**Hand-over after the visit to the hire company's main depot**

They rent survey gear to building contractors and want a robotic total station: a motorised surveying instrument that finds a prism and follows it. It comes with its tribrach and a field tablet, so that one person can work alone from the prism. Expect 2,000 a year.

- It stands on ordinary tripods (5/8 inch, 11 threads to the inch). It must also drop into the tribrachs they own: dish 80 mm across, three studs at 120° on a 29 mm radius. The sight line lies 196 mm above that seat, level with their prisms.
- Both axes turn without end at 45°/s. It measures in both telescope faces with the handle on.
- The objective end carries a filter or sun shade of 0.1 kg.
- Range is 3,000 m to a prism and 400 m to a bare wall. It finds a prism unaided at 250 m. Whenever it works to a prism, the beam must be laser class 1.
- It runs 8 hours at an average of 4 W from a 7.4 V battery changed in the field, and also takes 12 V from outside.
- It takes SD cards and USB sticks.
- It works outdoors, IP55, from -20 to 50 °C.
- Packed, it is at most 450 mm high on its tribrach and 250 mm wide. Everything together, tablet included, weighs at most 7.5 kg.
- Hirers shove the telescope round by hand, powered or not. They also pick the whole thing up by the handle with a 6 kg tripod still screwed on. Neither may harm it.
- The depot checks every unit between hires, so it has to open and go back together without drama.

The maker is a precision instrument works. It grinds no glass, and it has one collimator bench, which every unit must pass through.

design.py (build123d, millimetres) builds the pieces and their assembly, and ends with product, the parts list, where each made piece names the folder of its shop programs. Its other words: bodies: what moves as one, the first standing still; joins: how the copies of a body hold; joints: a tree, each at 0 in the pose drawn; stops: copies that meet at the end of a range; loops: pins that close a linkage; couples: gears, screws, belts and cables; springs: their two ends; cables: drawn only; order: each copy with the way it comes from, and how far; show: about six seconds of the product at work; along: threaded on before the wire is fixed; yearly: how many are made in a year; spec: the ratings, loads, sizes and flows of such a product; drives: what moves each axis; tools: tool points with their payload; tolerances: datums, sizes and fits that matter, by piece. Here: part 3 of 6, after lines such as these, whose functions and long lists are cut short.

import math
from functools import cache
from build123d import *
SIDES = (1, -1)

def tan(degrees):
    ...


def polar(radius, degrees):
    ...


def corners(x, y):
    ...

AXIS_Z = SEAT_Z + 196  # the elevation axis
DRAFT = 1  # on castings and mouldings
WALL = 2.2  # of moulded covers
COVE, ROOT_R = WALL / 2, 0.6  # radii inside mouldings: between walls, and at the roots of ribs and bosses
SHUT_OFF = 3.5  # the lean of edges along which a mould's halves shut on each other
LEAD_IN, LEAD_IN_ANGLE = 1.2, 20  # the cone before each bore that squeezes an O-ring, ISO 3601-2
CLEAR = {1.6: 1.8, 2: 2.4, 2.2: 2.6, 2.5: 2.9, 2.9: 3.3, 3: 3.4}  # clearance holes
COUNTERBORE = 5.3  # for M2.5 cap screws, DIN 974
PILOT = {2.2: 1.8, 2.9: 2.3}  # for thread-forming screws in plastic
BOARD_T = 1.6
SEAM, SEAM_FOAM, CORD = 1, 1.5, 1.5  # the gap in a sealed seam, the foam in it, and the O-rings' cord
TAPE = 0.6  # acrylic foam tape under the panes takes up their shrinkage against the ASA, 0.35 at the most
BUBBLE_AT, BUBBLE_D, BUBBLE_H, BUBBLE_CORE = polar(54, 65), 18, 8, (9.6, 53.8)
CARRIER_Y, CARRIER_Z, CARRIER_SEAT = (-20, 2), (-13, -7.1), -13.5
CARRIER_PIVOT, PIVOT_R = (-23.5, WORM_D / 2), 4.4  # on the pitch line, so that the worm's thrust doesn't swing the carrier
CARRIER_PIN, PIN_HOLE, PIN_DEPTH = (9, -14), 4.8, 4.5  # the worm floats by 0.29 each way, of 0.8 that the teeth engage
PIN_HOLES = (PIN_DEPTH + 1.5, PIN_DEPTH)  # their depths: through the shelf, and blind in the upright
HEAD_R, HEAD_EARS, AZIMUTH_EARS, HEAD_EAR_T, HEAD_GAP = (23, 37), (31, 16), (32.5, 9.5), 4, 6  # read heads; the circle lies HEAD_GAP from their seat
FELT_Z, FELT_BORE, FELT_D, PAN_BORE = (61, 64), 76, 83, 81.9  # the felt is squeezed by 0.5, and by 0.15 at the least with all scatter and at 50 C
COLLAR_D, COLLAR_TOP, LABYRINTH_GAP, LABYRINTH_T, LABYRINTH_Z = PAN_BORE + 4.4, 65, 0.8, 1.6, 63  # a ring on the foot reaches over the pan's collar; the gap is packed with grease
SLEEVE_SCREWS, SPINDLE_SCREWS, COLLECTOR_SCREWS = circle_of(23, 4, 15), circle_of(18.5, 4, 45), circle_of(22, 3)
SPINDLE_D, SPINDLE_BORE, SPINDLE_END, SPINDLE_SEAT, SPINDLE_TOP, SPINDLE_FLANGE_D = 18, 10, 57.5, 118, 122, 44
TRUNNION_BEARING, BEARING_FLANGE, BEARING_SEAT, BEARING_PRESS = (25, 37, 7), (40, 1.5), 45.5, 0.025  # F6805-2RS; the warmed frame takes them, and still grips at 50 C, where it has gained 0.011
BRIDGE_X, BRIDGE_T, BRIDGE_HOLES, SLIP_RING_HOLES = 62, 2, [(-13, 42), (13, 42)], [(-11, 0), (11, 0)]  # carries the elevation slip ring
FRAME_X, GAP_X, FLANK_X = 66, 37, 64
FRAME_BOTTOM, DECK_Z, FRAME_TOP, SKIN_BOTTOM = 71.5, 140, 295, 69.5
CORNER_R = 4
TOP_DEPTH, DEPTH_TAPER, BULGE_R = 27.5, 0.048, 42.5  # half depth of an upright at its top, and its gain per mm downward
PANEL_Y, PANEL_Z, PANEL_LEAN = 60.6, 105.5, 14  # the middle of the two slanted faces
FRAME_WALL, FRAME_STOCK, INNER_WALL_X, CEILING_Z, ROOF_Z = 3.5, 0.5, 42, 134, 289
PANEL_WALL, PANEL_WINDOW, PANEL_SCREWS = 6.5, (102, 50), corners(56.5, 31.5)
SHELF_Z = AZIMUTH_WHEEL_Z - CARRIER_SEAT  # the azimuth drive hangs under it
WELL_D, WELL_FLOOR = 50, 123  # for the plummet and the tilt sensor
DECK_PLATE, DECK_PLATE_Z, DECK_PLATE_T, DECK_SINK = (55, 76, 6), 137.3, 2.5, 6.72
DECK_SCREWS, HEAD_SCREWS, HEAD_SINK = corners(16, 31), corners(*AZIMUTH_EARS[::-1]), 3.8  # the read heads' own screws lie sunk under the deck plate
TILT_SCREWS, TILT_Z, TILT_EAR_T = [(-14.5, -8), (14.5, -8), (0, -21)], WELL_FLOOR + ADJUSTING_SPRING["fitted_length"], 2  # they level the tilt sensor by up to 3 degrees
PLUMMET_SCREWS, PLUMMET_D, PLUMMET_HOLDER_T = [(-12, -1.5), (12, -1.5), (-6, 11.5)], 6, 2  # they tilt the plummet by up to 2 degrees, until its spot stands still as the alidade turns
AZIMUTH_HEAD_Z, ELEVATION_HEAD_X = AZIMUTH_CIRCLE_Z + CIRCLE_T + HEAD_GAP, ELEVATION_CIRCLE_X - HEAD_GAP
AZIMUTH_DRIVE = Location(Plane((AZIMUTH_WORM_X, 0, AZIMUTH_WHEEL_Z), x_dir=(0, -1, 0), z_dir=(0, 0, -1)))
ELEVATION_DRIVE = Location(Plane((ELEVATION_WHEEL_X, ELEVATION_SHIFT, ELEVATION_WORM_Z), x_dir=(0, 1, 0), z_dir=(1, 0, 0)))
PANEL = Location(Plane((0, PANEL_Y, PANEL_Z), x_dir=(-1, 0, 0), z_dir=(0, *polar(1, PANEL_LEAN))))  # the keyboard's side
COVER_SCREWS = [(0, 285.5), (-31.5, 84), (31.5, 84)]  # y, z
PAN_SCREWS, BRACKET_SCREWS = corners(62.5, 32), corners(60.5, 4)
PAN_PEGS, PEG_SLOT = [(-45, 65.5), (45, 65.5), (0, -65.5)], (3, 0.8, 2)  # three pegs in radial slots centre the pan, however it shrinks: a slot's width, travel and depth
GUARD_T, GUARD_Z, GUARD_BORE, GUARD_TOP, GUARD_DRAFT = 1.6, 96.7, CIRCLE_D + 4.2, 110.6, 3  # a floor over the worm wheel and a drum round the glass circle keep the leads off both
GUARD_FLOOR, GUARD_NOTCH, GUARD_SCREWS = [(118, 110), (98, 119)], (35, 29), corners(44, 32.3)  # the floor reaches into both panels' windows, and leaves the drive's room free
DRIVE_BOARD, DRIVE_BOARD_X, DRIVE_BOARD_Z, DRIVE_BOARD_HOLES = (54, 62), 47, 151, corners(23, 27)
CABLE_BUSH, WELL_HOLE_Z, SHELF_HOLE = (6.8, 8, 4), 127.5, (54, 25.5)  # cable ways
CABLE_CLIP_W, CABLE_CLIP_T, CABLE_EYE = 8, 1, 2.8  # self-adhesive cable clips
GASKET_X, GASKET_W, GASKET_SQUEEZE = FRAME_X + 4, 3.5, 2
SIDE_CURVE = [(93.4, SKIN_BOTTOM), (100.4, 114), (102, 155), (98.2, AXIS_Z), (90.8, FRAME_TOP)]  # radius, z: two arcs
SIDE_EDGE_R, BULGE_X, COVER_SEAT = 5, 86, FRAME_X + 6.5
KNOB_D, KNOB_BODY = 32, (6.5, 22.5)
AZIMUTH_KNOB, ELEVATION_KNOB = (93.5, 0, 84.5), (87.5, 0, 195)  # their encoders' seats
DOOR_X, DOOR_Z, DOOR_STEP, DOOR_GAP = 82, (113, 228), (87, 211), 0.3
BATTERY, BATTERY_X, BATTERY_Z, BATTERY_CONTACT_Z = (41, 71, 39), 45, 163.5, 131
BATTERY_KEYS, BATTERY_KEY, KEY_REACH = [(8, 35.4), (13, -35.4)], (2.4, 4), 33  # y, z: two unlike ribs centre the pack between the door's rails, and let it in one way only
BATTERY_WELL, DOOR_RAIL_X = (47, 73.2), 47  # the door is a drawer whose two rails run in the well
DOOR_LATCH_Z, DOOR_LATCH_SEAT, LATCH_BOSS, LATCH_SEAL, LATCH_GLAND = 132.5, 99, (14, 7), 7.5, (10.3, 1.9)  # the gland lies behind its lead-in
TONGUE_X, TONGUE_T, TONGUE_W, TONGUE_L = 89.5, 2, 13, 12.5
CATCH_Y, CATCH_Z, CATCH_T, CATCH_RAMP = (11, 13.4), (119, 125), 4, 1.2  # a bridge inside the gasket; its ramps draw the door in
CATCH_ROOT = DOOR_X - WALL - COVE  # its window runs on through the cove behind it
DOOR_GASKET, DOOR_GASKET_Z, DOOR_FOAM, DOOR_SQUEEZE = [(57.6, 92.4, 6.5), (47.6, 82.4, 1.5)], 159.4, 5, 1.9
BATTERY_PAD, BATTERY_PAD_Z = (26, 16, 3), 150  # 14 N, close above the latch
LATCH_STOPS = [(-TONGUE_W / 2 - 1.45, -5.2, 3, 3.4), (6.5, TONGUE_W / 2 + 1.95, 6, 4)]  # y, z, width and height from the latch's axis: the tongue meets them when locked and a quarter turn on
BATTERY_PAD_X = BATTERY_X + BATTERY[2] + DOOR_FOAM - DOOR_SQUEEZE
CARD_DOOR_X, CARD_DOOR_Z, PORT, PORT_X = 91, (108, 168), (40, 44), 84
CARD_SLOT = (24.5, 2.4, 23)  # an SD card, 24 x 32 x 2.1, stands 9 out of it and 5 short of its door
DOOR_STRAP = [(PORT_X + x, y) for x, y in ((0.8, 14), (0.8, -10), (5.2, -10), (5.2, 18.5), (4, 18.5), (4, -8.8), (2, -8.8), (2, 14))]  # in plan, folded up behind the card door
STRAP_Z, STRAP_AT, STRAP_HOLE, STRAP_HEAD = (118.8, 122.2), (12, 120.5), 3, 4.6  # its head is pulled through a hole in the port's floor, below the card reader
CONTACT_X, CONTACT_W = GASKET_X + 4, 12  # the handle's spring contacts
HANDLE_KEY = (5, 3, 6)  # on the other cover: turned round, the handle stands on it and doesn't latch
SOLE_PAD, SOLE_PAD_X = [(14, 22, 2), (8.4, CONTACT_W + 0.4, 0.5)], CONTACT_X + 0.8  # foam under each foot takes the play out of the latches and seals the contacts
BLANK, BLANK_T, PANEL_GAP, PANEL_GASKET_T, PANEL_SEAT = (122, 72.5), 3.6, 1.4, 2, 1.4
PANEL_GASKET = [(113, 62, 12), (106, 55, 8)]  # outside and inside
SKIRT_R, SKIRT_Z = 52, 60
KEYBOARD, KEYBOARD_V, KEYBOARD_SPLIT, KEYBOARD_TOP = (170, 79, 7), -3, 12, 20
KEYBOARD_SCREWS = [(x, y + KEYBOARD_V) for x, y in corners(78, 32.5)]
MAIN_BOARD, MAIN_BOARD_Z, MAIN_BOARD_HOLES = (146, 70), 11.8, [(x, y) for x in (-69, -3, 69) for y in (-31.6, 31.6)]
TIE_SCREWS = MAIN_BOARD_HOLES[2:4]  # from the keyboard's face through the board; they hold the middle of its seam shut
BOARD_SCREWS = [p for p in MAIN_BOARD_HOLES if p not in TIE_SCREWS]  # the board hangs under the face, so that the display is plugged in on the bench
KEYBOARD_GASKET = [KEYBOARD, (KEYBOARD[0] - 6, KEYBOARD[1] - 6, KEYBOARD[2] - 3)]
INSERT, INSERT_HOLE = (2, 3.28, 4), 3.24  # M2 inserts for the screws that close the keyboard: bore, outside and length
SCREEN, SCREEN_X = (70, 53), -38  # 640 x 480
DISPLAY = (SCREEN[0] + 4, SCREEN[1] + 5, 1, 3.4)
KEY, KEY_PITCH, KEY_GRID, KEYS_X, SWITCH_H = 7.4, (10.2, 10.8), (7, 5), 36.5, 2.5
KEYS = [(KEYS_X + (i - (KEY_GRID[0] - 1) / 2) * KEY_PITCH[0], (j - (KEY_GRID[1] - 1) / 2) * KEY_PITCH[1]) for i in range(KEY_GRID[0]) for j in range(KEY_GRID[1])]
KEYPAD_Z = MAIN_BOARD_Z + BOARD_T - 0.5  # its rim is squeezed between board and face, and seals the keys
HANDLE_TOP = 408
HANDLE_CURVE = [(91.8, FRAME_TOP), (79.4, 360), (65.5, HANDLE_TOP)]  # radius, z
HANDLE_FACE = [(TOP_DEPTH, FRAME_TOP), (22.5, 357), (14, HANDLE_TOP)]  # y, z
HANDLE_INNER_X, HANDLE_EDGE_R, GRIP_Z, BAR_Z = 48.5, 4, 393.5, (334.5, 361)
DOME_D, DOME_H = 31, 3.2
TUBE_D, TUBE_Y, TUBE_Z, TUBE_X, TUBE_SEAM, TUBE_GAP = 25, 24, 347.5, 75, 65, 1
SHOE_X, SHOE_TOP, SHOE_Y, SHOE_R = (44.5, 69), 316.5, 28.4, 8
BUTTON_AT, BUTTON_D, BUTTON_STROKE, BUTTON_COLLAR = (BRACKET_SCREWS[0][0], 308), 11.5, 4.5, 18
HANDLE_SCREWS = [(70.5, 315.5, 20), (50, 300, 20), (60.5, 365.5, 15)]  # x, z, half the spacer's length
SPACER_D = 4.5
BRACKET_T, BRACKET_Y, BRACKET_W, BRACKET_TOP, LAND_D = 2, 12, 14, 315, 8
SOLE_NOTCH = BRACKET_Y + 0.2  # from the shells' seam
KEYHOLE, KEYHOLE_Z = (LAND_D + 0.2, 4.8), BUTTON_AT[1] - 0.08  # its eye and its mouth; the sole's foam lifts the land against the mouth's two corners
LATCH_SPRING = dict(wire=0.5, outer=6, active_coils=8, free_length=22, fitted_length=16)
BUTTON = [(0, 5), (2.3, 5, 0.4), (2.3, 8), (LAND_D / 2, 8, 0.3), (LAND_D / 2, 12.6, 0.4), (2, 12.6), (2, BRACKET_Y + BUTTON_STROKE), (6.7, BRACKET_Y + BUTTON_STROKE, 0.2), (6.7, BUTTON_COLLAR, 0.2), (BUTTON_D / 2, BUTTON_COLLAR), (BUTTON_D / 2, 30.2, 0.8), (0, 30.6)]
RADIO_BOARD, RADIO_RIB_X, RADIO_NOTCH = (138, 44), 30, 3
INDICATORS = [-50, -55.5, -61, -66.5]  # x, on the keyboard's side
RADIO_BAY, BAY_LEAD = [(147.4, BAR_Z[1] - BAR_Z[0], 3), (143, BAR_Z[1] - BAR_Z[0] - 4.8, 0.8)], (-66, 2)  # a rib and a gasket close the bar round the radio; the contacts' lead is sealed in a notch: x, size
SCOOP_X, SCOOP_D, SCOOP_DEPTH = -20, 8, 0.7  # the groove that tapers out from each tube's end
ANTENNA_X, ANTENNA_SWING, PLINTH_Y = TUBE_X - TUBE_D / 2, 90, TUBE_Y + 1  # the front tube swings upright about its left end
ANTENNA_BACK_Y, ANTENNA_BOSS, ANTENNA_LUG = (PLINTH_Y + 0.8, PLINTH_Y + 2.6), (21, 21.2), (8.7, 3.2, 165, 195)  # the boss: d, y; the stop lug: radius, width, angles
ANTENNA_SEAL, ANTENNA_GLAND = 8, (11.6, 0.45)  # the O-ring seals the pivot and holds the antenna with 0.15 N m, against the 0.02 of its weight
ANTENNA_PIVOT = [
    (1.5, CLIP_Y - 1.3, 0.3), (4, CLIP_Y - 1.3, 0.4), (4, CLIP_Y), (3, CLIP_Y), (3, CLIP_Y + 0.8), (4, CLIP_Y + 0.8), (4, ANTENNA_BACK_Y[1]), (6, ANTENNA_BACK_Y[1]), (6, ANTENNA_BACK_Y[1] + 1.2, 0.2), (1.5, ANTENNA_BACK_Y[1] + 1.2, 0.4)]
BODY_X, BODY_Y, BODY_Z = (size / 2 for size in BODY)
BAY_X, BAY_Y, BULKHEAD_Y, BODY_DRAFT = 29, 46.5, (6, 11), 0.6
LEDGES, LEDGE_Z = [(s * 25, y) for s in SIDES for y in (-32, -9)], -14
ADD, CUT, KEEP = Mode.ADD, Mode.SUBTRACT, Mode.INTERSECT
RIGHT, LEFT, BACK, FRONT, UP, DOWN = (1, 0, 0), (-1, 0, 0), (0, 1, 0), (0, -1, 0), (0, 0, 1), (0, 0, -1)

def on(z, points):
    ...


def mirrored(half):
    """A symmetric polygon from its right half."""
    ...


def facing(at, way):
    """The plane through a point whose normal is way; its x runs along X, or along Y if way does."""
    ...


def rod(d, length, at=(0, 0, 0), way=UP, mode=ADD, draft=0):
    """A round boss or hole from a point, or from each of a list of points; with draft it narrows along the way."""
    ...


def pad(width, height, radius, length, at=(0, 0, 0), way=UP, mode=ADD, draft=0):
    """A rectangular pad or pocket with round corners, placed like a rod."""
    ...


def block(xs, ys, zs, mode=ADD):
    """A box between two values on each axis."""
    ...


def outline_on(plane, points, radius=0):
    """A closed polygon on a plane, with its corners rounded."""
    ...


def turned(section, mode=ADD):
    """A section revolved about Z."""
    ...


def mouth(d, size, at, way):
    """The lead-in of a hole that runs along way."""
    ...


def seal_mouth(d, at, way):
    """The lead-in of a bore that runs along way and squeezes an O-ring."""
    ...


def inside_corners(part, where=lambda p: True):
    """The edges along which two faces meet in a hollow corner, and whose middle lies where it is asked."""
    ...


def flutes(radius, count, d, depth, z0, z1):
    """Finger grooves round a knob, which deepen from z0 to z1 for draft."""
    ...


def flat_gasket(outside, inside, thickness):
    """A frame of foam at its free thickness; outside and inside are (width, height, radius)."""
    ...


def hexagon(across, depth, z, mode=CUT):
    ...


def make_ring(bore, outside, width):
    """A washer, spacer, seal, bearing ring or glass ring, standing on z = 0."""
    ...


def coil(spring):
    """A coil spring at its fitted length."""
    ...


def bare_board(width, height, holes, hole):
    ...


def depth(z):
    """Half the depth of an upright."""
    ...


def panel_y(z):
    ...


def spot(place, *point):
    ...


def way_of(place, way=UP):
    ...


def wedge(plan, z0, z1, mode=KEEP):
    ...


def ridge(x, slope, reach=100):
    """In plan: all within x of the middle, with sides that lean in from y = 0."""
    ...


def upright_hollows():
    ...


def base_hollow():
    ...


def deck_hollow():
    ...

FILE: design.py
@cache
def frame_casting():
    slope, reach = tan(DRAFT), 80
    with BuildPart() as band:
        half = [(depth(FRAME_BOTTOM), FRAME_BOTTOM), (TOP_DEPTH, FRAME_TOP + 0.2), (0, FRAME_TOP + 0.2 + FRAME_STOCK)]
        extrude(outline_on(Plane.YZ, mirrored(half)), amount=FRAME_X, both=True)
        for s in SIDES:  # the telescope's gap
            pad(2 * (GAP_X + reach * slope), 400, 6 + reach * slope, reach, (0, s * reach, DECK_Z - reach * slope + 200), (0, -s, 0), CUT, DRAFT)
        fillet([e for e in band.edges() if all(abs(v.Y) > 20 and abs(v.X) < GAP_X + 1 for v in e.vertices()) and e.center().Z < FRAME_TOP - 1], 2.5)
        with BuildSketch(Plane.XZ) as corner:  # the uprights' inner top corners are rounded
            with Locations((GAP_X + CORNER_R - 0.1, FRAME_TOP + 0.3 + FRAME_STOCK - CORNER_R)):
                Rectangle(CORNER_R + 1, CORNER_R + 1, align=(Align.MAX, Align.MIN))
                Circle(CORNER_R, mode=CUT)
        rounds = [extrude(corner.sketch, amount=TOP_DEPTH + 2, dir=(slope, s, -slope), mode=Mode.PRIVATE) for s in SIDES]
        add([*rounds, *[Rot(0, 0, 180) * each for each in rounds]], mode=CUT)
    with BuildPart() as bulge:
        turned([(0, GAP_X + 0.3), (BULGE_R, GAP_X + 1.3), (BULGE_R, FRAME_X), (0, FRAME_X)])
        fillet([e for e in bulge.edges().filter_by(GeomType.CIRCLE) if e.center().Z < GAP_X + 2], 2)
    with BuildPart() as base:
        edge_z = DECK_Z - panel_y(DECK_Z) * slope
        extrude(outline_on(Plane.YZ, mirrored([(panel_y(FRAME_BOTTOM), FRAME_BOTTOM), (panel_y(edge_z), DECK_Z - panel_y(edge_z) * slope), (0, DECK_Z)])), amount=FLANK_X, both=True)
        wedge(ridge(FLANK_X, slope), FRAME_BOTTOM, DECK_Z + 1)
    with BuildPart() as frame:
        add([band.part, base.part])
        add([Pos(0, 0, AXIS_Z) * Rot(0, s * 90, 0) * Rot(0, 0, 90 - 90 * s) * bulge.part for s in SIDES])
        add([*upright_hollows(), base_hollow(), deck_hollow()], mode=CUT)
        for s in SIDES:
            pad(PANEL_WINDOW[0] + 1, PANEL_WINDOW[1] + 1, 6, 26, (0, s * 72, PANEL_Z + 0.5), (0, -s, 0), CUT, 2)
    return frame.part


def peg_slot_ends(peg):
    return [tuple(v * (1 + s * PEG_SLOT[1] / 2 / math.hypot(*peg)) for v in peg) for s in SIDES]


@cache
def make_frame():
    with BuildPart() as frame:
        add(frame_casting())
        block((-FRAME_X, FRAME_X), (-40, 40), (FRAME_TOP, FRAME_TOP + 2), CUT)
        rod(TRUNNION_BEARING[1] - BEARING_PRESS, 2 * BEARING_SEAT, (-BEARING_SEAT, 0, AXIS_Z), RIGHT, CUT)
        rod(WELL_D + 7, FRAME_STOCK, (0, 0, SPINDLE_SEAT), DOWN, CUT)
        rod(SPINDLE_D, WELL_FLOOR - SPINDLE_SEAT, (0, 0, SPINDLE_SEAT), mode=CUT)
        rod(3, WELL_FLOOR - SPINDLE_SEAT, on(SPINDLE_SEAT, SPINDLE_SCREWS), mode=CUT)
        rod(2, WELL_FLOOR - SPINDLE_SEAT, on(SPINDLE_SEAT, TILT_SCREWS + PLUMMET_SCREWS), mode=CUT)
        rod(2.5, 5.5, on(SHELF_Z, GUARD_SCREWS), mode=CUT)
        with BuildSketch(Plane.XY.offset(FRAME_BOTTOM)):
            for peg in PAN_PEGS:
                SlotCenterPoint(peg, peg_slot_ends(peg)[0], PEG_SLOT[0])
        extrude(amount=PEG_SLOT[2], mode=CUT)
        rod(9, FRAME_STOCK, on(AZIMUTH_HEAD_Z, HEAD_SCREWS), DOWN, CUT)
        rod(3.2, DECK_PLATE_Z - AZIMUTH_HEAD_Z, on(AZIMUTH_HEAD_Z, HEAD_SCREWS), mode=CUT)
        rod(3, 6.5, on(DECK_PLATE_Z, DECK_SCREWS), DOWN, CUT)
        rod(2.5, 7.5, on(FRAME_BOTTOM, PAN_SCREWS), mode=CUT)
        rod(3, FRAME_TOP - ROOF_Z + 0.3, on(FRAME_TOP, BRACKET_SCREWS), DOWN, CUT)
        rod(CABLE_BUSH[1], 10, (0, WELL_D / 2 + 5, WELL_HOLE_Z), FRONT, CUT)
        for s in SIDES:
            rod(46, FRAME_STOCK, (s * BEARING_SEAT, 0, AXIS_Z), (s, 0, 0), CUT)
            rod(3, 8, [(s * FRAME_X, *p) for p in COVER_SCREWS], (-s, 0, 0), CUT)
        for side in (PANEL, Rot(0, 0, 180) * PANEL):
            rod(2.5, 5.2, [spot(side, *p) for p in PANEL_SCREWS], way_of(side, DOWN), CUT)
        for drive, pin_hole in zip((AZIMUTH_DRIVE, ELEVATION_DRIVE), PIN_HOLES):
            rod(9.6, FRAME_STOCK, spot(drive, *CARRIER_PIVOT, CARRIER_SEAT), way_of(drive), CUT)
            rod(2.5, 4.9, spot(drive, *CARRIER_PIVOT, CARRIER_SEAT), way_of(drive, DOWN), CUT)
            rod(4, pin_hole, spot(drive, *CARRIER_PIN, CARRIER_SEAT), way_of(drive, DOWN), CUT)
        rod(2.5, 6, [(DRIVE_BOARD_X, y, DRIVE_BOARD_Z + z) for y, z in DRIVE_BOARD_HOLES], LEFT, CUT)
        rod(2.5, 5.5, [(-ELEVATION_HEAD_X, y, AXIS_Z + z) for y, z in corners(*HEAD_EARS)], RIGHT, CUT)
        rod(2.5, 7, [(-BRIDGE_X, y, AXIS_Z + z) for y, z in BRIDGE_HOLES], RIGHT, CUT)
        rod(CABLE_BUSH[1], 6, (*SHELF_HOLE, SHELF_Z), mode=CUT)
    return frame.part


def make_deck_plate():
    with BuildPart() as plate:
        pad(*DECK_PLATE, DECK_PLATE_T)
        rod(BUBBLE_D + 0.2, DECK_PLATE_T, mode=CUT)
        with Locations(*on(DECK_PLATE_T, DECK_SCREWS)):
            CounterSinkHole(CLEAR[3] / 2, DECK_SINK / 2, DECK_PLATE_T, 90)
    return plate.part


def pan_body(inset):
    with BuildPart() as pan:
        rod(2 * (SKIRT_R - inset), FRAME_BOTTOM - SKIRT_Z - inset, (0, 0, FRAME_BOTTOM), DOWN, draft=2 * DRAFT)
    return pan.part


def make_pan():
    thick = FRAME_BOTTOM - SKIN_BOTTOM
    with BuildPart() as pan:
        pad(2 * FLANK_X - 2.4, 2 * panel_y(FRAME_BOTTOM), 1, thick, (0, 0, FRAME_BOTTOM), DOWN)
        pad(2 * FRAME_X, 2 * depth(FRAME_BOTTOM), 0, thick, (0, 0, FRAME_BOTTOM), DOWN)
        add(pan_body(0))
        add(pan_body(thick), mode=CUT)
        fillet(inside_corners(pan.part, lambda p: p.Z < FRAME_BOTTOM - 1.5), thick / 2)
        rod(COLLAR_D, COLLAR_TOP - SKIRT_Z - 1, (0, 0, SKIRT_Z + 1), draft=DRAFT)  # the felt ring runs in this collar
        fillet(inside_corners(pan.part, lambda p: p.Z < COLLAR_TOP), ROOT_R)
        turned([(0, SKIRT_Z), (PAN_BORE / 2, SKIRT_Z), (PAN_BORE / 2 + 0.06, SKIRT_Z + 6), (0, SKIRT_Z + 6)], CUT)
        mouth(PAN_BORE, 0.6, (0, 0, COLLAR_TOP), DOWN)  # leads the felt in
        rod(CLEAR[2.5], thick, on(SKIN_BOTTOM, PAN_SCREWS), mode=CUT)
        rod(PEG_SLOT[0] - 0.06, PEG_SLOT[2] - 0.4, on(FRAME_BOTTOM, PAN_PEGS), draft=DRAFT)
    return pan.part


def guard_hollow():
    with BuildPart() as hollow:
        rod(GUARD_BORE, GUARD_TOP - GUARD_T - GUARD_Z, (0, 0, GUARD_Z), draft=GUARD_DRAFT)
        fillet(hollow.edges().group_by(Axis.Z)[-1], 0.5)
    return hollow.part


def make_circle_guard():
    """The read heads go in through the drum's two gaps."""
    floor, ear_z = GUARD_Z + GUARD_T, AZIMUTH_HEAD_Z - HEAD_EAR_T - 1.6  # under the tips of the heads' screws
    with BuildPart() as guard:
        with BuildSketch(Plane.XY.offset(GUARD_Z)):
            for size in GUARD_FLOOR:
                RectangleRounded(*size, 2)
            with Locations(*[(s * (GUARD_NOTCH[0] + 20), 0) for s in SIDES]):
                RectangleRounded(40, 2 * GUARD_NOTCH[1], 1, mode=CUT)
        extrude(amount=GUARD_T)
        rod(GUARD_BORE + 2 * GUARD_T, GUARD_TOP - floor, (0, 0, floor), draft=GUARD_DRAFT)
        rod(5.6, SHELF_Z - floor, on(floor, GUARD_SCREWS), draft=DRAFT)
        fillet([edge for root in guard.faces().filter_by(Plane.XY).sort_by(Axis.Z)[1].inner_wires() for edge in root.edges()], 0.5)
        add(guard_hollow(), mode=CUT)
        rod(SPINDLE_FLANGE_D + 1, GUARD_T, (0, 0, GUARD_TOP), DOWN, CUT)
        pad(15.6, 2 * HEAD_R[1], 0, GUARD_TOP - floor, (0, 0, GUARD_TOP), DOWN, CUT, DRAFT)
        pad(2 * AZIMUTH_EARS[1] + 7, 10, 0, GUARD_TOP - ear_z, [(0, s * (AZIMUTH_EARS[0] + 1.5), GUARD_TOP) for s in SIDES], DOWN, CUT)
        rod(CLEAR[2.5], SHELF_Z - GUARD_Z, on(GUARD_Z, GUARD_SCREWS), mode=CUT)
    return guard.part


def make_blank_cover():
    with BuildPart() as cover:
        pad(*BLANK, 2, BLANK_T, draft=2 * DRAFT)
        fillet(cover.edges().group_by(Axis.Z)[-1], 0.8)
        pad(BLANK[0] - 3.2, BLANK[1] - 3.2, 0.6, PANEL_GAP, mode=CUT, draft=5)
        rod(8, PANEL_GAP, on(PANEL_GAP, PANEL_SCREWS), DOWN, draft=5)
        rod(CLEAR[2.5], BLANK_T, on(0, PANEL_SCREWS), mode=CUT)
        rod(5.6, BLANK_T - PANEL_SEAT, on(BLANK_T, PANEL_SCREWS), DOWN, CUT, 3)
    return cover.part


def make_panel_gasket():
    with BuildPart() as gasket:
        flat_gasket(*PANEL_GASKET, PANEL_GASKET_T)
    return gasket.part

def make_cable_bush():
    bore, d, length = CABLE_BUSH
    with BuildPart() as bush:
        turned([(bore / 2, 0, 0.15), *[(d / 2 + r, z + dz) for z in (0, 1.3, 2.6) for r, dz in ((-0.1, 0), (0.045, 1), (-0.1, 1))], (d / 2 - 0.1, length), (bore / 2, length, 0.15)])
    return bush.part


def make_cable_clip():
    """Its lead runs along Y."""
    with BuildPart() as clip:
        pad(CABLE_CLIP_W, CABLE_CLIP_W, 1, CABLE_CLIP_T)
        pad(CABLE_EYE + 2, 3, 0, CABLE_EYE + 0.8, (0, 0, CABLE_CLIP_T))
        pad(CABLE_EYE, 3, 0, CABLE_EYE, (0, 0, CABLE_CLIP_T), mode=CUT)
        block((0, CABLE_CLIP_W), (-2, 2), (CABLE_CLIP_T, CABLE_CLIP_T + 0.8), CUT)  # the lead is pushed in under the hook
    return clip.part


# ---------------------------------------------------------------- Side covers


def side_of(curves, inset):
    """The body of revolution about the azimuth axis on which the sides of covers and handle lie."""
    with BuildPart() as body:
        with BuildSketch(Plane.XZ):
            with BuildLine():
                arcs = [ThreePointArc(*[(r - inset, z) for r, z in curves[:3]])]
                if len(curves) > 3:
                    arcs.append(TangentArc(arcs[0] @ 1, (curves[-1][0] - inset, curves[-1][1]), tangent=arcs[0] % 1))
                Polyline(arcs[-1] @ 1, (0, curves[-1][1]), (0, curves[0][1]), arcs[0] @ 0)
            make_face()
        revolve(axis=Axis.Z)
    return Rot(0, 0, 90) * body.part


def side_outline(inset, x, radius=0):
    return outline_on(Plane.YZ.offset(x), mirrored([(depth(z) - inset, z) for z in (SKIN_BOTTOM + inset, FRAME_TOP - inset)]), radius)


@cache
def side_skin(inset):
    with BuildPart() as skin:
        extrude(side_outline(inset, GASKET_X), amount=36, taper=DRAFT)
        add(side_of(SIDE_CURVE, inset), mode=KEEP)
        crown = [e for e in skin.edges() if all(v.X > GASKET_X + 5 for v in e.vertices())]
        fillet([e for e in crown if e.center().Z < FRAME_TOP - 6 and (e.center().Z < SKIN_BOTTOM + 6 or abs(e.center().Y) > 20)], SIDE_EDGE_R - inset)
        with BuildPart(mode=Mode.PRIVATE) as bulge:
            rod(2 * (BULGE_R - inset), BULGE_X - inset - GASKET_X, (GASKET_X, 0, AXIS_Z), RIGHT, draft=2 * DRAFT)
            fillet(bulge.edges().filter_by(GeomType.CIRCLE).sort_by(Axis.X)[-1], SIDE_EDGE_R - inset)
        add(bulge.part)
    return skin.part


def door_zone(x, zs, grow, step=None):
    """What a door takes of the side skin, grown all round; the stepped one has round corners, and its ends lean for its mould's shut-offs."""
    (low, high), floor, slope = zs, x - grow, tan(SHUT_OFF if step else 1.5 * DRAFT)
    ledge = step[0] - grow if step else floor
    back = [(ledge, step[1] + grow + (ledge - floor) * slope), (floor, step[1] + grow)] if step else []
    ends = [(floor, low - grow), (floor + 30, low - grow - 30 * slope), (floor + 30, high + grow + (floor + 30 - ledge) * slope), (ledge, high + grow)]
    with BuildPart() as zone:
        extrude(outline_on(Plane.XZ, [*ends, *back], ROOT_R if step and grow <= 0 else 0), amount=70, both=True)
    return zone.part


def knob_seat(seat, inset):
    x, _, z = seat
    rod(24 - 2 * inset, 5.5 + WALL - inset, (x - 5.5, 0, z), RIGHT, draft=3)
    rod(KNOB_D + 5 + 2 * inset, 14 + inset, (x + WALL + 14, 0, z), LEFT, CUT, 3)


def battery_well(inset, mode=CUT):
    pad(BATTERY_WELL[0] + 2 * inset, BATTERY_WELL[1] + 2 * inset, 2 + inset, 104 - BATTERY_X + inset, (104, 0, BATTERY_Z), LEFT, mode, 0.6)


@cache
def battery_cover_body(inset):
    with BuildPart() as body:
        add(side_skin(inset))
        add(door_zone(DOOR_X, DOOR_Z, inset, DOOR_STEP), mode=CUT)
        knob_seat(AZIMUTH_KNOB, inset)
    return body.part


@cache
def port_cover_body(inset):
    with BuildPart() as body:
        add(side_skin(inset))
        add(door_zone(CARD_DOOR_X, CARD_DOOR_Z, inset), mode=CUT)
        knob_seat(ELEVATION_KNOB, inset)
        pad(PORT[0] + 2 * inset, PORT[1] + 2 * inset, 4 + inset, CARD_DOOR_X - PORT_X + inset, (CARD_DOOR_X, 0, sum(CARD_DOOR_Z) / 2), LEFT, CUT, DRAFT)
    return body.part


def cover_shell(body, knob, coved=lambda p: True):
    """Hollow, with its bosses; the corners inside are coved, above the lower screws and across the top."""
    inside, screws = body(WALL / 2).solid().is_inside, COVER_SCREWS[1][1] - 2
    with BuildPart() as room:
        add(body(WALL))
        rod(10.4, 100 - GASKET_X, [(100, *p) for p in COVER_SCREWS], LEFT, CUT, 0.7)
    with BuildPart() as shell:
        add(body(0))
        add(room.part, mode=CUT)
        fillet(inside_corners(shell.part, lambda p: p.Z > screws and (p.Z < DOOR_STEP[1] - 1 or abs(p.Y) < 1) and coved(p) and inside(p)), COVE)
        fillet(inside_corners(shell.part, lambda p: abs(p.X - knob[0] - WALL) < 0.01 and p.Z > knob[2] - 1), COVE)  # the floor of the knob's dish
        rod(5.6, GASKET_X - FRAME_X, [(GASKET_X, *p) for p in COVER_SCREWS], LEFT, draft=DRAFT)  # stops that set the gasket's squeeze
        rod(6.9, 100 - COVER_SEAT, [(100, *p) for p in COVER_SCREWS], LEFT, CUT, 0.7)
        rod(3.3, COVER_SEAT - FRAME_X, [(FRAME_X, *p) for p in COVER_SCREWS], RIGHT, CUT)
        rod(7.2, WALL, knob, RIGHT, CUT)
    return shell.part


def catch_slice(half, mode):
    """A plan of the catch, from its half (y, x), between the catch's two leaning faces."""
    root, lean = CATCH_ROOT, 20 * tan(SHUT_OFF)
    with BuildPart(mode=Mode.PRIVATE) as catch:
        wedge([(x, y) for y, x in mirrored(half)], *CATCH_Z, ADD)
        extrude(outline_on(Plane.XZ, [(root, CATCH_Z[0]), (root + 20, CATCH_Z[0] + lean), (root + 20, CATCH_Z[1] - lean), (root, CATCH_Z[1])]), amount=20, both=True, mode=KEEP)
    add(catch.part, mode=mode)


def catch_window(mode=CUT):
    face = TONGUE_X + TONGUE_T
    catch_slice([(CATCH_Y[0] + 0.2, CATCH_ROOT), (CATCH_Y[0], face + CATCH_RAMP), (TONGUE_W / 2, face)], mode)


def contact_notch(mode=CUT):
    length = 2 * (CONTACT_X - GASKET_X)
    half = [(CONTACT_W / 2 + length * tan(SHUT_OFF), GASKET_X), (CONTACT_W / 2, GASKET_X + length)]
    wedge([(x, y) for y, x in mirrored(half)], FRAME_TOP - WALL - 0.4, FRAME_TOP + 1, mode)


@cache
def make_battery_cover():
    with BuildPart() as cover:
        add(cover_shell(battery_cover_body, AZIMUTH_KNOB))
        pad(BATTERY_WELL[0] + 3.6, BATTERY_WELL[1] + 3.6, 3.8, DOOR_X - BATTERY_X + 2, (DOOR_X, 0, BATTERY_Z), LEFT, draft=0.6)
        battery_well(0)
        fillet(inside_corners(cover.part, lambda p: p.X < DOOR_X and abs(p.Y) < BATTERY_WELL[0] / 2 + WALL and abs(p.Z - BATTERY_Z) < BATTERY_WELL[1] / 2 + WALL), ROOT_R)
        pad(*BATTERY_KEY, 0.5, KEY_REACH, [(BATTERY_X, y, BATTERY_Z + z) for y, z in BATTERY_KEYS], RIGHT, draft=0.6)
        catch_slice([(CATCH_Y[1], DOOR_X), (CATCH_Y[1] - 0.2, TONGUE_X + TONGUE_T + CATCH_T)], ADD)
        catch_window()
        block((BATTERY_X - 2, BATTERY_X), (-9, 9), (BATTERY_CONTACT_Z - 2.5, BATTERY_CONTACT_Z + 2.5), CUT)  # for the contacts
        contact_notch()
    return cover.part


@cache
def make_port_cover():
    with BuildPart() as cover:
        add(cover_shell(port_cover_body, ELEVATION_KNOB, lambda p: not 0 < CARD_DOOR_Z[0] - p.Z < 2 * WALL))
        fillet(inside_corners(cover.part, lambda p: abs(p.X - PORT_X) < 0.01), COVE)
        pad(30, 24, 1, WALL, (PORT_X, 0, sum(CARD_DOOR_Z) / 2), LEFT, CUT)
        rod(STRAP_HOLE, WALL, (PORT_X, *STRAP_AT), LEFT, CUT)
        width, height, length = HANDLE_KEY
        pad(width, height + 1, 0.8, length, (GASKET_X, 0, FRAME_TOP + (height - 1) / 2), RIGHT, draft=DRAFT)
    return cover.part


def make_battery():
    """Along Z, from the floor of its well."""
    with BuildPart() as pack:
        pad(*BATTERY[:2], 5, BATTERY[2])
        pad(*(size + 0.5 for size in BATTERY_KEY), 0.5, KEY_REACH + 1, on(0, BATTERY_KEYS), mode=CUT)
    return pack.part


def make_sole_pad():
    with BuildPart() as sole:
        pad(*SOLE_PAD[0], SEAM_FOAM)
        pad(*SOLE_PAD[1], SEAM_FOAM, (CONTACT_X - SOLE_PAD_X, 0, 0), mode=CUT)
    return sole.part


def make_side_gasket():
    x, thick = FRAME_X - GASKET_SQUEEZE / 2, GASKET_X - FRAME_X + GASKET_SQUEEZE
    with BuildPart() as gasket:
        for inset, mode in ((0, ADD), (GASKET_W, CUT)):
            with BuildPart(mode=Mode.PRIVATE) as plate:
                extrude(side_outline(inset, x), amount=thick)
                rod(2 * (BULGE_R - inset), thick, (x, 0, AXIS_Z), RIGHT)
            add(plate.part, mode=mode)
        rod(13, thick, [(x, *p) for p in COVER_SCREWS], RIGHT)
        rod(5.7, thick, [(x, *p) for p in COVER_SCREWS], RIGHT, CUT)
    return gasket.part


def latch_dish(inset, mode):
    rod(24 + 2 * inset, 8 + inset, (DOOR_LATCH_SEAT + 8, 0, DOOR_LATCH_Z), LEFT, mode, 3)


def door_window(x, zs, step=None):
    return Pos(-DOOR_GAP, 0, 0) * door_zone(x, zs, -DOOR_GAP, step)


def door_rails():
    with BuildPart() as rails:
        battery_well(-0.15, ADD)
        pad(BATTERY[0] + 1.3, 90, 0, 104 - DOOR_RAIL_X, (DOOR_RAIL_X, 0, BATTERY_Z), RIGHT, CUT, 0.6)
        block((0, DOOR_RAIL_X), (-40, 40), (100, 240), CUT)
        add(side_of(SIDE_CURVE, WALL / 2), mode=KEEP)
    return rails.part


def make_battery_door():
    with BuildPart() as room:
        add(side_skin(WALL))
        rim, (width, height, radius) = DOOR_X + DOOR_FOAM - DOOR_SQUEEZE, DOOR_GASKET[0]
        pad(width - 3.4, height - 3.4, radius - 1.7, 18, (rim, 0, DOOR_GASKET_Z), RIGHT, CUT, -0.6)  # the collar that presses the gasket
        pad(width - 6.6, height - 6.6, radius - 3.3, 18, (rim, 0, DOOR_GASKET_Z), RIGHT, draft=0.6)
        pad(*BATTERY_PAD, 102 - BATTERY_PAD_X, (102, 0, BATTERY_PAD_Z), LEFT, CUT, 0.6)  # carries the battery's pad
        pad(*(size - 3.6 for size in BATTERY_PAD[:2]), 1.4, 16, (BATTERY_PAD_X, 0, BATTERY_PAD_Z), RIGHT, draft=0.6)
        add(side_skin(WALL), mode=KEEP)
    with BuildPart() as seat:
        latch_dish(WALL, ADD)
        rod(*LATCH_BOSS, (DOOR_LATCH_SEAT, 0, DOOR_LATCH_Z), LEFT, draft=DRAFT)
        fillet(inside_corners(seat.part), ROOT_R)
        add(side_of(SIDE_CURVE, WALL / 2), mode=KEEP)
    with BuildPart() as door:
        add(side_skin(0))
        add(door_window(DOOR_X, DOOR_Z, DOOR_STEP), mode=KEEP)
        add(room.part, mode=CUT)
        add(door_rails())
        fillet(inside_corners(door.part, lambda p: p.X > DOOR_STEP[0] and p.Z < DOOR_STEP[1] - 1), ROOT_R)
        add(seat.part)
        latch_dish(0, CUT)
        for y, z, width, height in LATCH_STOPS:
            pad(width, height, 0.5, DOOR_LATCH_SEAT - 1 - TONGUE_X, (DOOR_LATCH_SEAT - 1, y, DOOR_LATCH_Z + z), LEFT, draft=0.5)
        pad(5, 5, 1, LATCH_BOSS[1] - 1.2, (DOOR_LATCH_SEAT - 1, -6.6, DOOR_LATCH_Z - 4.2), LEFT, draft=0.5)  # ties the lower stop to the boss
        rod(8.3, 12, (DOOR_LATCH_SEAT + 1, 0, DOOR_LATCH_Z), LEFT, CUT, 0.5)
        rod(LATCH_GLAND[0], LEAD_IN + LATCH_GLAND[1], (DOOR_LATCH_SEAT, 0, DOOR_LATCH_Z), LEFT, CUT)
        seal_mouth(LATCH_GLAND[0], (DOOR_LATCH_SEAT, 0, DOOR_LATCH_Z), LEFT)
    return door.part


def make_door_gasket():
    with BuildPart() as gasket:
        flat_gasket(*DOOR_GASKET, DOOR_FOAM)
    return gasket.part


def make_door_latch():
    """Along Z, from the seat in the door."""
    shank = DOOR_LATCH_SEAT - TONGUE_X - TONGUE_T
    with BuildPart() as latch:
        rod(22, 2.4, draft=3)
        pad(20.5, 5.2, 2.2, 9.4, (0, 0, 2), draft=8)
        fillet(inside_corners(latch.part), ROOT_R)
        rod(7.9, shank, way=DOWN, draft=0.5)
        rod(LATCH_GLAND[0] - 0.4, LEAD_IN - 0.1, way=DOWN, draft=DRAFT)  # keeps the O-ring out of the lead-in
        pad(5, 5, 0.5, TONGUE_T - 0.1, (0, 0, -shank), DOWN)
        rod(PILOT[2.9] + 0.1, shank + 0.5, (0, 0, 0.1 - shank - TONGUE_T), mode=CUT, draft=0.5)
    return latch.part


def make_latch_tongue():
    with BuildPart() as tongue:
        with BuildSketch():
            with Locations((0, 5.5)):
                RectangleRounded(TONGUE_W, TONGUE_L + 5.5, 4, align=(Align.CENTER, Align.MAX))
            Rectangle(5.2, 5.2, mode=CUT)
        extrude(amount=TONGUE_T)
    return tongue.part


def make_card_door():
    middle = sum(CARD_DOOR_Z) / 2
    with BuildPart() as door:
        add(side_skin(0))
        add(door_window(CARD_DOOR_X, CARD_DOOR_Z), mode=KEEP)
        pad(PORT[0] + 0.7, PORT[1] + 0.7, 4.3, 4, (CARD_DOOR_X, 0, middle), LEFT, draft=DRAFT)  # plugs into the port's well
        pad(PORT[0] - 5, PORT[1] - 5, 2, 11, (CARD_DOOR_X - 4, 0, middle), RIGHT, CUT, DRAFT)
        block((CARD_DOOR_X + 5, 110), (-40, 40), (CARD_DOOR_Z[1] - 5, CARD_DOOR_Z[1] + 2), CUT)  # nail grip
        wedge(DOOR_STRAP, *STRAP_Z, ADD)
        rod(STRAP_HOLE + 0.2, WALL + 2.5, (PORT_X + 1.5, *STRAP_AT), LEFT)
        rod(STRAP_HEAD, 2.4, (PORT_X - WALL, *STRAP_AT), LEFT, draft=20)
    return door.part


def make_drive_knob():
    """Along Z, from the encoder's seat."""
    low, high = KNOB_BODY
    with BuildPart() as knob:
        turned([(0, low), (KNOB_D / 2, low), (KNOB_D / 2 - 0.25, high - 3), (KNOB_D / 2 - 2.5, high - 0.6), (0, high)])
        flutes(KNOB_D / 2, 30, 2, 0.45, low, high)
        rod(KNOB_D - 6, high - low - 3, (0, 0, low), mode=CUT, draft=DRAFT)
        rod(10.6, high - 2 - 9, (0, 0, high - 2), DOWN, draft=DRAFT)
        fillet(inside_corners(knob.part), COVE)
        rod(5.92, 6, (0, 0, 9), mode=CUT)  # pressed on the encoder's knurled shaft
        rod(4, 4.5, (0, 0, 15), mode=CUT, draft=DRAFT)
    return knob.part


def make_encoder_body():
    with BuildPart() as body:
        pad(12, 13.2, 0.8, 6.5, way=DOWN)
        rod(7, 7)
        rod(5.1, 10, (0, 0, -3), mode=CUT)
    return body.part


def make_encoder_shaft():
    with BuildPart() as shaft:
        turned([(0, -2.4), (2.5, -2.4), (2.5, 7.5), (3, 7.5), (3, 15, 0.5), (0, 15)])
    return shaft.part


def make_panel_nut():
    with BuildPart() as nut:
        hexagon(10, 2, 2, ADD)
        rod(7, 2, mode=CUT)
    return nut.part


def make_card_reader():
    with BuildPart() as reader:
        pad(36, 30, 1, 10, (0, 0, -WALL), DOWN)
        pad(29.8, 23.8, 1, WALL, way=DOWN)
        pad(28, 6, 0.5, CARD_SLOT[2] + 1.5, (0, 6, 0), DOWN)
        pad(*CARD_SLOT[:2], 0, CARD_SLOT[2], (0, 6, 0), DOWN, CUT)  # SD card
        pad(12.5, 5.1, 0, 9, (0, -4, 0), DOWN, CUT)  # USB type A
    return reader.part


def make_drive_board():
    with BuildPart() as board:
        bare_board(*DRIVE_BOARD, DRIVE_BOARD_HOLES, 2.7)
    return board.part


# ---------------------------------------------------------------- Keyboard, drawn on the frame's slanted face


def keyboard_pad(inset, z0, z1, mode=ADD):
    width, height, radius = KEYBOARD
    pad(width - 2 * inset, height - 2 * inset, radius - inset, abs(z1 - z0), (0, KEYBOARD_V, z0), UP if z1 > z0 else DOWN, mode, 2 * DRAFT)


def make_keyboard_back():
    floor = PANEL_GAP + WALL
    board_bosses = [(x, y + KEYBOARD_V) for x, y in TIE_SCREWS]
    with BuildPart() as back:
        keyboard_pad(0, KEYBOARD_SPLIT - SEAM, PANEL_GAP)
        fillet(back.edges().group_by(Axis.Z)[0], 2)
        rod(7.6, floor, on(0, PANEL_SCREWS))
        keyboard_pad(WALL, KEYBOARD_SPLIT - SEAM, floor, CUT)
        fillet(inside_corners(back.part, lambda p: p.Z > floor - 0.1), COVE)
        rod(6.4, MAIN_BOARD_Z - floor, on(floor, board_bosses), draft=DRAFT)
        rod(6, KEYBOARD_SPLIT - floor, on(floor, KEYBOARD_SCREWS), draft=DRAFT)
        fillet(inside_corners(back.part, lambda p: p.Z > floor - 0.1), ROOT_R)
        rod(CLEAR[2.5], floor, on(0, PANEL_SCREWS), mode=CUT)
        rod(5.4, KEYBOARD_SPLIT - PANEL_SEAT, on(PANEL_SEAT, PANEL_SCREWS), mode=CUT, draft=-0.5)
        rod(INSERT_HOLE, 7, on(MAIN_BOARD_Z, board_bosses), DOWN, CUT, 0.5)
        rod(INSERT_HOLE, 8.4, on(KEYBOARD_SPLIT, KEYBOARD_SCREWS), DOWN, CUT, 0.5)
        pad(96, 18, 4, WALL, (0, 12, PANEL_GAP), mode=CUT)  # cable way
    return back.part


def make_keyboard_gasket():
    with BuildPart() as gasket:
        flat_gasket(*KEYBOARD_GASKET, SEAM_FOAM)
    return gasket.part


def make_display_tape():
    with BuildPart() as tape:
        flat_gasket(DISPLAY[:3], (*SCREEN, 1), TAPE)
    return tape.part


def make_keyboard_front():
    under, board = KEYBOARD_TOP - WALL, MAIN_BOARD_Z + BOARD_T
    ties, hangers = ([(x, y + KEYBOARD_V) for x, y in points] for points in (TIE_SCREWS, BOARD_SCREWS))
    with BuildPart() as front:
        keyboard_pad(0, KEYBOARD_SPLIT, KEYBOARD_TOP)
        fillet(front.edges().group_by(Axis.Z)[-1], 2.5)
        keyboard_pad(WALL, KEYBOARD_SPLIT, under, CUT)
        fillet(inside_corners(front.part), COVE)
        rod(10.2, under - KEYBOARD_SPLIT, on(under, KEYBOARD_SCREWS), DOWN, draft=DRAFT)
        rod(6, 5.5, on(KEYBOARD_TOP, KEYBOARD_SCREWS), DOWN, CUT, DRAFT)
        rod(CLEAR[2], 3, on(KEYBOARD_SPLIT, KEYBOARD_SCREWS), mode=CUT)
        rod(5, under - board, on(under, ties + hangers), DOWN, draft=DRAFT)
        rod(PILOT[2.2] + 0.1, 5.5, on(board, hangers), mode=CUT, draft=0.5)
        rod(4.6, 1, on(KEYBOARD_TOP, ties), DOWN, CUT)
        rod(CLEAR[2], KEYBOARD_TOP - board, on(board, ties), mode=CUT)
        pad(*SCREEN, 1, WALL, (SCREEN_X, KEYBOARD_V, KEYBOARD_TOP), DOWN, CUT, 10)
        pad(KEY + 0.6, KEY + 0.6, 1.5, WALL, [(x, y + KEYBOARD_V, under) for x, y in KEYS], mode=CUT)
    return front.part


def make_keypad():
    under, board = KEYBOARD_TOP - WALL, MAIN_BOARD_Z + BOARD_T
    size = [n * pitch + 2 for n, pitch in zip(KEY_GRID, KEY_PITCH)]
    keys = [(x, y + KEYBOARD_V) for x, y in KEYS]
    with BuildPart() as keypad:
        pad(size[0] + 1, size[1] - 1, 2, under - KEYPAD_Z, (KEYS_X, KEYBOARD_V, KEYPAD_Z))
        pad(size[0] - 2, size[1] - 4, 1, under - KEYPAD_Z - 1, (KEYS_X, KEYBOARD_V, KEYPAD_Z), mode=CUT)
        pad(KEY, KEY, 1.2, WALL + 1.3, on(under, keys), draft=3)
        rod(2.6, under - 1.2 - board - SWITCH_H, on(under - 1, keys), DOWN)
    return keypad.part


def make_main_board():
    with BuildPart() as board:
        bare_board(*MAIN_BOARD, MAIN_BOARD_HOLES, 2.6)
    return board.part


# ---------------------------------------------------------------- Handle


def tube_section(inset, x0, x1):
    """A length of the cross tube: half round, with drafted flanks and ends that run back into the bar."""
    radius, back = TUBE_D / 2 - inset, 16
    with BuildPart() as tube:
        with BuildSketch(Plane.YZ.offset(x0)):
            with BuildLine():
                lips = [(TUBE_Y + (p := polar(radius, s * (90 - DRAFT)))[0], TUBE_Z + p[1]) for s in SIDES]
                roots = [(y - back, z + s * back * tan(DRAFT)) for s, (y, z) in zip(SIDES, lips)]
                ThreePointArc(lips[0], (TUBE_Y + radius, TUBE_Z), lips[1])
                Polyline(lips[1], roots[1], roots[0], lips[0])
            make_face()
        extrude(amount=x1 - x0, dir=RIGHT)
        lean = 40 * tan(DRAFT)
        wedge([(x0, 0), (x1, 0), (x1 - lean, 40), (x0 + lean, 40)], TUBE_Z - 20, TUBE_Z + 20)
    return tube.part


@cache
def handle_skin(inset):
    reach, slope = 30, tan(DRAFT)
    with BuildPart() as face:
        with BuildSketch(Plane.YZ):
            with BuildLine():
                arc = ThreePointArc(*[(y - inset, z) for y, z in HANDLE_FACE])
                Polyline(arc @ 1, (0, HANDLE_TOP), (0, FRAME_TOP), arc @ 0)
            make_face()
        extrude(amount=100, both=True)
    with BuildPart() as skin:
        pad(200, HANDLE_TOP - FRAME_TOP - 2 * inset, 0, reach, (0, 0, (HANDLE_TOP + FRAME_TOP) / 2), BACK, draft=0.6)
        add(face.part, mode=KEEP)
        add(Rot(0, 0, 180) * side_of(HANDLE_CURVE, inset), mode=KEEP)
        for low, high, radius in ((BAR_Z[1], GRIP_Z, 5), (FRAME_TOP - 20, BAR_Z[0], 2)):
            grow = inset + reach * slope
            pad(2 * (HANDLE_INNER_X + grow), high - low + 2 * grow, radius + grow, reach, (0, reach, (low + high) / 2), FRONT, CUT, DRAFT)
        front = max(skin.faces().filter_by(GeomType.CYLINDER), key=lambda f: f.area)
        fillet([e for e in front.edges() if e.center().Z > FRAME_TOP + 4], HANDLE_EDGE_R - inset)
        with BuildPart(mode=Mode.PRIVATE) as dome:
            radius = (DOME_D**2 / 4 + DOME_H**2) / (2 * DOME_H)
            with Locations((0, 0, BAR_Z[1] + DOME_H - radius)):
                Sphere(radius, rotation=(0, 90, 180))
            block((-25, 25), (0, 18), (BAR_Z[1] - 4, BAR_Z[1] + 5), KEEP)
        if not inset:
            add(dome.part)
        for s in SIDES:  # the shoes that house the latches
            (x0, x1), low, high = SHOE_X, FRAME_TOP + inset, SHOE_TOP - inset
            shoe = [(x0 + inset, low), (x1 - inset, low), (x1 - inset, high), (x0 + 6 + inset / 2, high), (x0 + inset, high - 6 + inset / 2)]
            outline = outline_on(facing((0, 0, 0), BACK), [(s * x, -z) for x, z in shoe]).face()
            extrude(outline.fillet_2d(SHOE_R - inset, outline.vertices().sort_by_distance((s * x1, 0, high))[:1]), amount=SHOE_Y - inset, dir=BACK, taper=0.6)
    return skin.part


@cache
def handle_body(inset, antenna):
    """A shell's skin with its part of the cross tube; on the antenna's side the tube is cut down to a plinth."""
    with BuildPart() as body:
        add(handle_skin(inset))
        add(tube_section(inset, inset - TUBE_X, TUBE_X - inset))
        if antenna:
            block((-100, 100), (PLINTH_Y - inset, 40), (BAR_Z[0] - 3, BAR_Z[1]), CUT)
    return body.part


def handle_notches(mode=CUT):
    """In the soles of the feet: for the brackets, for the contacts and the key, and for the foam round these."""
    inner, middle, outer = BUTTON_AT[0] - BRACKET_W / 2 - 0.2, BUTTON_AT[0] + BRACKET_W / 2 + 0.2, SOLE_PAD_X + SOLE_PAD[0][0] / 2 + 0.2
    lean, through = SOLE_NOTCH * tan(SHUT_OFF), FRAME_TOP + WALL + 0.6
    for s in SIDES:
        with BuildPart(mode=Mode.PRIVATE) as notches:
            pad(2 * outer + 4, 2 * SEAM + 0.1, 0, SOLE_NOTCH, (0, 0, FRAME_TOP), BACK, draft=0.6)
            block((0, s * middle), (0, SOLE_NOTCH), (FRAME_TOP, through))
            block((s * CONTACT_X - 4, s * CONTACT_X + 4), (0, CONTACT_W / 2), (FRAME_TOP, through))
            wedge([(s * (inner - lean), 0), (s * (outer + lean), 0), (s * outer, SOLE_NOTCH), (s * inner, SOLE_NOTCH)], FRAME_TOP - 2, through)
        add(notches.part, mode=mode)


def radio_bay(length, mode, grow=0, draft=0):
    """The frame round the radio, from the shells' seam outward."""
    with BuildPart(mode=Mode.PRIVATE) as frame:
        (width, height, radius), inside = RADIO_BAY
        pad(width + 2 * grow, height + 2 * grow, radius, length, (0, 0, sum(BAR_Z) / 2), BACK, draft=-0.5 * draft)
        pad(inside[0] - 2 * grow, inside[1] - 2 * grow, inside[2], length, (0, 0, sum(BAR_Z) / 2), BACK, CUT, 0.5 * draft)
    add(frame.part, mode=mode)


def scoop():
    slope = SCOOP_DEPTH / (TUBE_X + SCOOP_X)
    start = Plane((SCOOP_X, TUBE_Y + (TUBE_D + SCOOP_D) / 2, TUBE_Z), x_dir=UP, z_dir=(-1, -slope, 0))
    add(start * Pos(0, 0, TUBE_X / 2 - 5) * Cylinder(SCOOP_D / 2, TUBE_X, mode=Mode.PRIVATE), mode=CUT)


def antenna_lug(swing, play):
    """The stop lug's outline on the plinth or, with a swing, that of its recess."""
    radius, width, start, end = ANTENNA_LUG
    with BuildSketch(facing((ANTENNA_X, PLINTH_Y, TUBE_Z), BACK)) as outline:
        SlotArc(Edge.make_circle(radius, start_angle=start + 5 * play, end_angle=end + swing - 5 * play), width + 2 * play)
    return outline.sketch


def plinth_cove():
    """Round the floor of the radio's bay, behind the antenna; it runs out into the walls at a slant."""
    floor, (width, height, _) = PLINTH_Y - WALL, RADIO_BAY[1]
    with BuildPart() as pocket:
        pad(width - 1.2, TUBE_D - 2 * WALL - 0.7, 1.5, 3, (0, floor, TUBE_Z), FRONT, draft=-15)
        fillet(pocket.edges().group_by(Axis.Y)[-1], COVE)
    with BuildPart() as cove:
        pad(width + 1, height + 1, 0, 2.8, (0, floor + 0.5, TUBE_Z), FRONT)
        add(pocket.part, mode=CUT)
    return cove.part


def handle_shell(antenna):
    with BuildPart() as room:
        add(handle_body(WALL, antenna))
        for x, z, half in HANDLE_SCREWS:
            rod(9, 32 - half + 1.5, [(s * x, 32, z) for s in SIDES], FRONT, CUT, DRAFT)
        rod(18.4, 32 - BUTTON_COLLAR, [(s * BUTTON_AT[0], 32, BUTTON_AT[1]) for s in SIDES], FRONT, CUT, DRAFT)
        pad(2.2, 40, 0, 40 - RADIO_BOARD[1] / 2 + 2 * RADIO_NOTCH, [(s * RADIO_RIB_X, 40, TUBE_Z) for s in SIDES], FRONT, CUT, 0.6)
        radio_bay(TUBE_Y + TUBE_D / 2, CUT, draft=DRAFT)
        x, z, half = HANDLE_SCREWS[-1]
        pad(7, 5, 0, 32 - half + 1.5, [(s * x, 32, z - 3) for s in SIDES], FRONT, CUT, DRAFT)  # ties the upper bosses to the bay's rib
        if antenna:
            rod(ANTENNA_BOSS[0], 3, (ANTENNA_X, ANTENNA_BOSS[1], TUBE_Z), BACK, CUT, -3 * DRAFT)
    with BuildPart() as shell:
        add(handle_body(0, antenna))
        add(room.part, mode=CUT)
        inside = handle_body(WALL / 2, antenna).solid().is_inside
        fillet(inside_corners(shell.part, lambda p: (p.Y < SHOE_Y / 2 or abs(p.X) < RADIO_RIB_X + 2) and p.Z < GRIP_Z and inside(p)), COVE)  # along the deep walls, and round the radio's ribs
        if antenna:
            fillet(inside_corners(shell.part, lambda p: abs(abs(p.X) - RADIO_BAY[0][0] / 2) < 0.4 and abs(p.Z - TUBE_Z) < 5 and inside(p)), ROOT_R)  # outside the bay's ends
            add(plinth_cove())
        handle_notches()
        radio_bay(SEAM / 2, CUT, grow=0.1)  # for the gasket
        for s in SIDES:
            for x, z, half in HANDLE_SCREWS:
                rod(COUNTERBORE, 32 - half - 2, (s * x, half + 2, z), BACK, CUT, -0.6)
                rod(CLEAR[2.5], 2, (s * x, half, z), BACK, CUT)
                rod(SPACER_D + 0.2, 1.5, (s * x, half, z), FRONT, CUT)
            rod(BUTTON_D + 0.38, SHOE_Y - BUTTON_COLLAR, (s * BUTTON_AT[0], BUTTON_COLLAR, BUTTON_AT[1]), BACK, CUT, 0.5)
            block((s * RADIO_RIB_X - 2, s * RADIO_RIB_X + 2), (10, RADIO_BOARD[1] / 2 - RADIO_NOTCH + 0.7), (TUBE_Z - 3.1, TUBE_Z - 2.9 + BOARD_T), CUT)
    return shell.part


@cache
def make_handle_front():
    with BuildPart() as shell:
        add(handle_shell(True))
        rod(ANTENNA_SEAL + 0.25, 5, (ANTENNA_X, PLINTH_Y, TUBE_Z), FRONT, CUT, 0.5)
        rod(*ANTENNA_GLAND, (ANTENNA_X, PLINTH_Y, TUBE_Z), FRONT, CUT)
        extrude(antenna_lug(ANTENNA_SWING, 0.2), amount=2, dir=FRONT, mode=CUT)
    return shell.part


@cache
def make_handle_rear():
    with BuildPart() as shell:
        add(handle_shell(False))
        rod(3.8, 1.3, (0, TUBE_Y + TUBE_D / 2 - 0.4, TUBE_Z), BACK, draft=40)  # the pip at the tube's middle
        scoop()
        rod(3.8, SCOOP_DEPTH, [(x, TUBE_Y + TUBE_D / 2, TUBE_Z) for x in INDICATORS], FRONT, CUT)
        rod(3, 4, [(x, TUBE_Y + TUBE_D / 2, TUBE_Z) for x in INDICATORS], FRONT, CUT)
        x, size = BAY_LEAD
        block((x - size / 2, x + size / 2), (0, SEAM / 2 + size), (BAR_Z[0] - 1, BAR_Z[0] + 3), CUT)
    return shell.part


def antenna_body(inset, ys):
    """A slice of the front tube."""
    with BuildPart() as body:
        add(tube_section(inset, inset - TUBE_X, TUBE_X - inset))
        block((-100, 100), ys, (TUBE_Z - 20, TUBE_Z + 20), KEEP)
    return body.part


def make_antenna_cover():
    ys = (ANTENNA_BACK_Y[1], 40)
    with BuildPart() as seam:
        pad(TUBE_GAP + 0.2, TUBE_D + 2, 0, TUBE_D / 2, (TUBE_SEAM, TUBE_Y + TUBE_D / 2 + 1, TUBE_Z), FRONT, draft=DRAFT)
        add(antenna_body(0.8, ys), mode=CUT)
    with BuildPart() as cover:
        add(antenna_body(0, ys))
        add([antenna_body(WALL, ys), seam.part], mode=CUT)
        scoop()
    return cover.part


def make_antenna_back():
    low, high = ANTENNA_BACK_Y
    with BuildPart() as back:
        add(antenna_body(0, ANTENNA_BACK_Y))
        pad(2 * TUBE_SEAM, 1.2, 0, 1, [(0, high, TUBE_Z + s * (TUBE_D / 2 - WALL - 1.85)) for s in SIDES], BACK)  # locate the cover
        extrude(Pos(0, low - PLINTH_Y, 0) * antenna_lug(0, 0), amount=low - PLINTH_Y + 1.8, dir=FRONT)
        rod(ANTENNA_SEAL + 0.1, high - low, (ANTENNA_X, low, TUBE_Z), BACK, CUT)
    return back.part


def make_antenna_pivot():
    with BuildPart() as pivot:
        turned(ANTENNA_PIVOT)
    return pivot.part


def make_e_clip():
    """DIN 6799, for a 6 mm groove; it opens toward +X."""
    with BuildPart() as clip:
        add(make_ring(6, 12, 0.7))
        block((0, 6), (-2.63, 2.63), (0, 0.7), CUT)
    return clip.part


def make_bay_gasket():
    with BuildPart() as gasket:
        flat_gasket(*RADIO_BAY, SEAM_FOAM)
    return gasket.part

def make_latch_bracket():
    """Stands on z = 0; the keyholes pass the buttons' necks and hold their lands."""
    eye = KEYHOLE_Z - FRAME_TOP
    with BuildPart() as bracket:
        with BuildSketch(Plane.YZ):
            for inset, mode in ((0, ADD), (BRACKET_T, CUT)):
                with Locations((0, inset)):
                    RectangleRounded(2 * (BRACKET_Y - inset), 60, 2 * BRACKET_T - inset, align=(Align.CENTER, Align.MIN), mode=mode)
            Rectangle(40, BRACKET_TOP - FRAME_TOP, align=(Align.CENTER, Align.MIN), mode=KEEP)
        extrude(amount=BRACKET_W / 2, both=True)
        rod(KEYHOLE[0], 40, (0, -20, eye), BACK, CUT)
        block((-KEYHOLE[1] / 2, KEYHOLE[1] / 2), (-20, 20), (eye, 40), CUT)
        rod(CLEAR[3], BRACKET_T, [(0, y, 0) for x, y in BRACKET_SCREWS[:2]], mode=CUT)
    return bracket.part


def make_latch_button():
    with BuildPart() as button:
        turned(BUTTON)
    return button.part


def make_latch_spring():
    with BuildPart() as spring:
        coil(LATCH_SPRING)
    return spring.part


def make_radio_board():
    with BuildPart() as board:
        pad(*RADIO_BOARD, 2, BOARD_T)
        pad(2.4, 2 * RADIO_NOTCH, 1, BOARD_T, on(0, corners(RADIO_RIB_X, RADIO_BOARD[1] / 2)), mode=CUT)
        pad(ANTENNA_BOSS[0] + 2, 10, 2, BOARD_T, (-ANTENNA_X, -RADIO_BOARD[1] / 2, 0), mode=CUT)  # for the antenna's pivot
    return board.part


def make_light_pipe():
    with BuildPart() as pipe:
        rod(3, 12.8, way=DOWN)
        rod(3.15, 1.4, way=DOWN)  # ribbed
        rod(3.6, 0.6)
    return pipe.part


# ---------------------------------------------------------------- Telescope


def body_bays(way):
    """The two bays, as the half of the die that leaves along way forms them."""
    reach, slope = BODY_Z, tan(DRAFT)
    with BuildPart() as bays:
        for y0, y1 in ((-BAY_Y, BULKHEAD_Y[0] - 0.6), (BULKHEAD_Y[1] + 0.6, BAY_Y)):
            pad(2 * (BAY_X + reach * slope), y1 - y0 + 2 * reach * slope, 2.5, reach, (0, (y0 + y1) / 2, way * reach), (0, 0, -way), draft=DRAFT)
        for x, y in LEDGES:
            tall = BODY_Z if way > 0 and y == LEDGES[0][1] else -LEDGE_Z
            pad(13.2, 7, 3, tall, (math.copysign(abs(x) + 3.2, x), y, 0), (0, 0, way), CUT, DRAFT)
    return bays.part
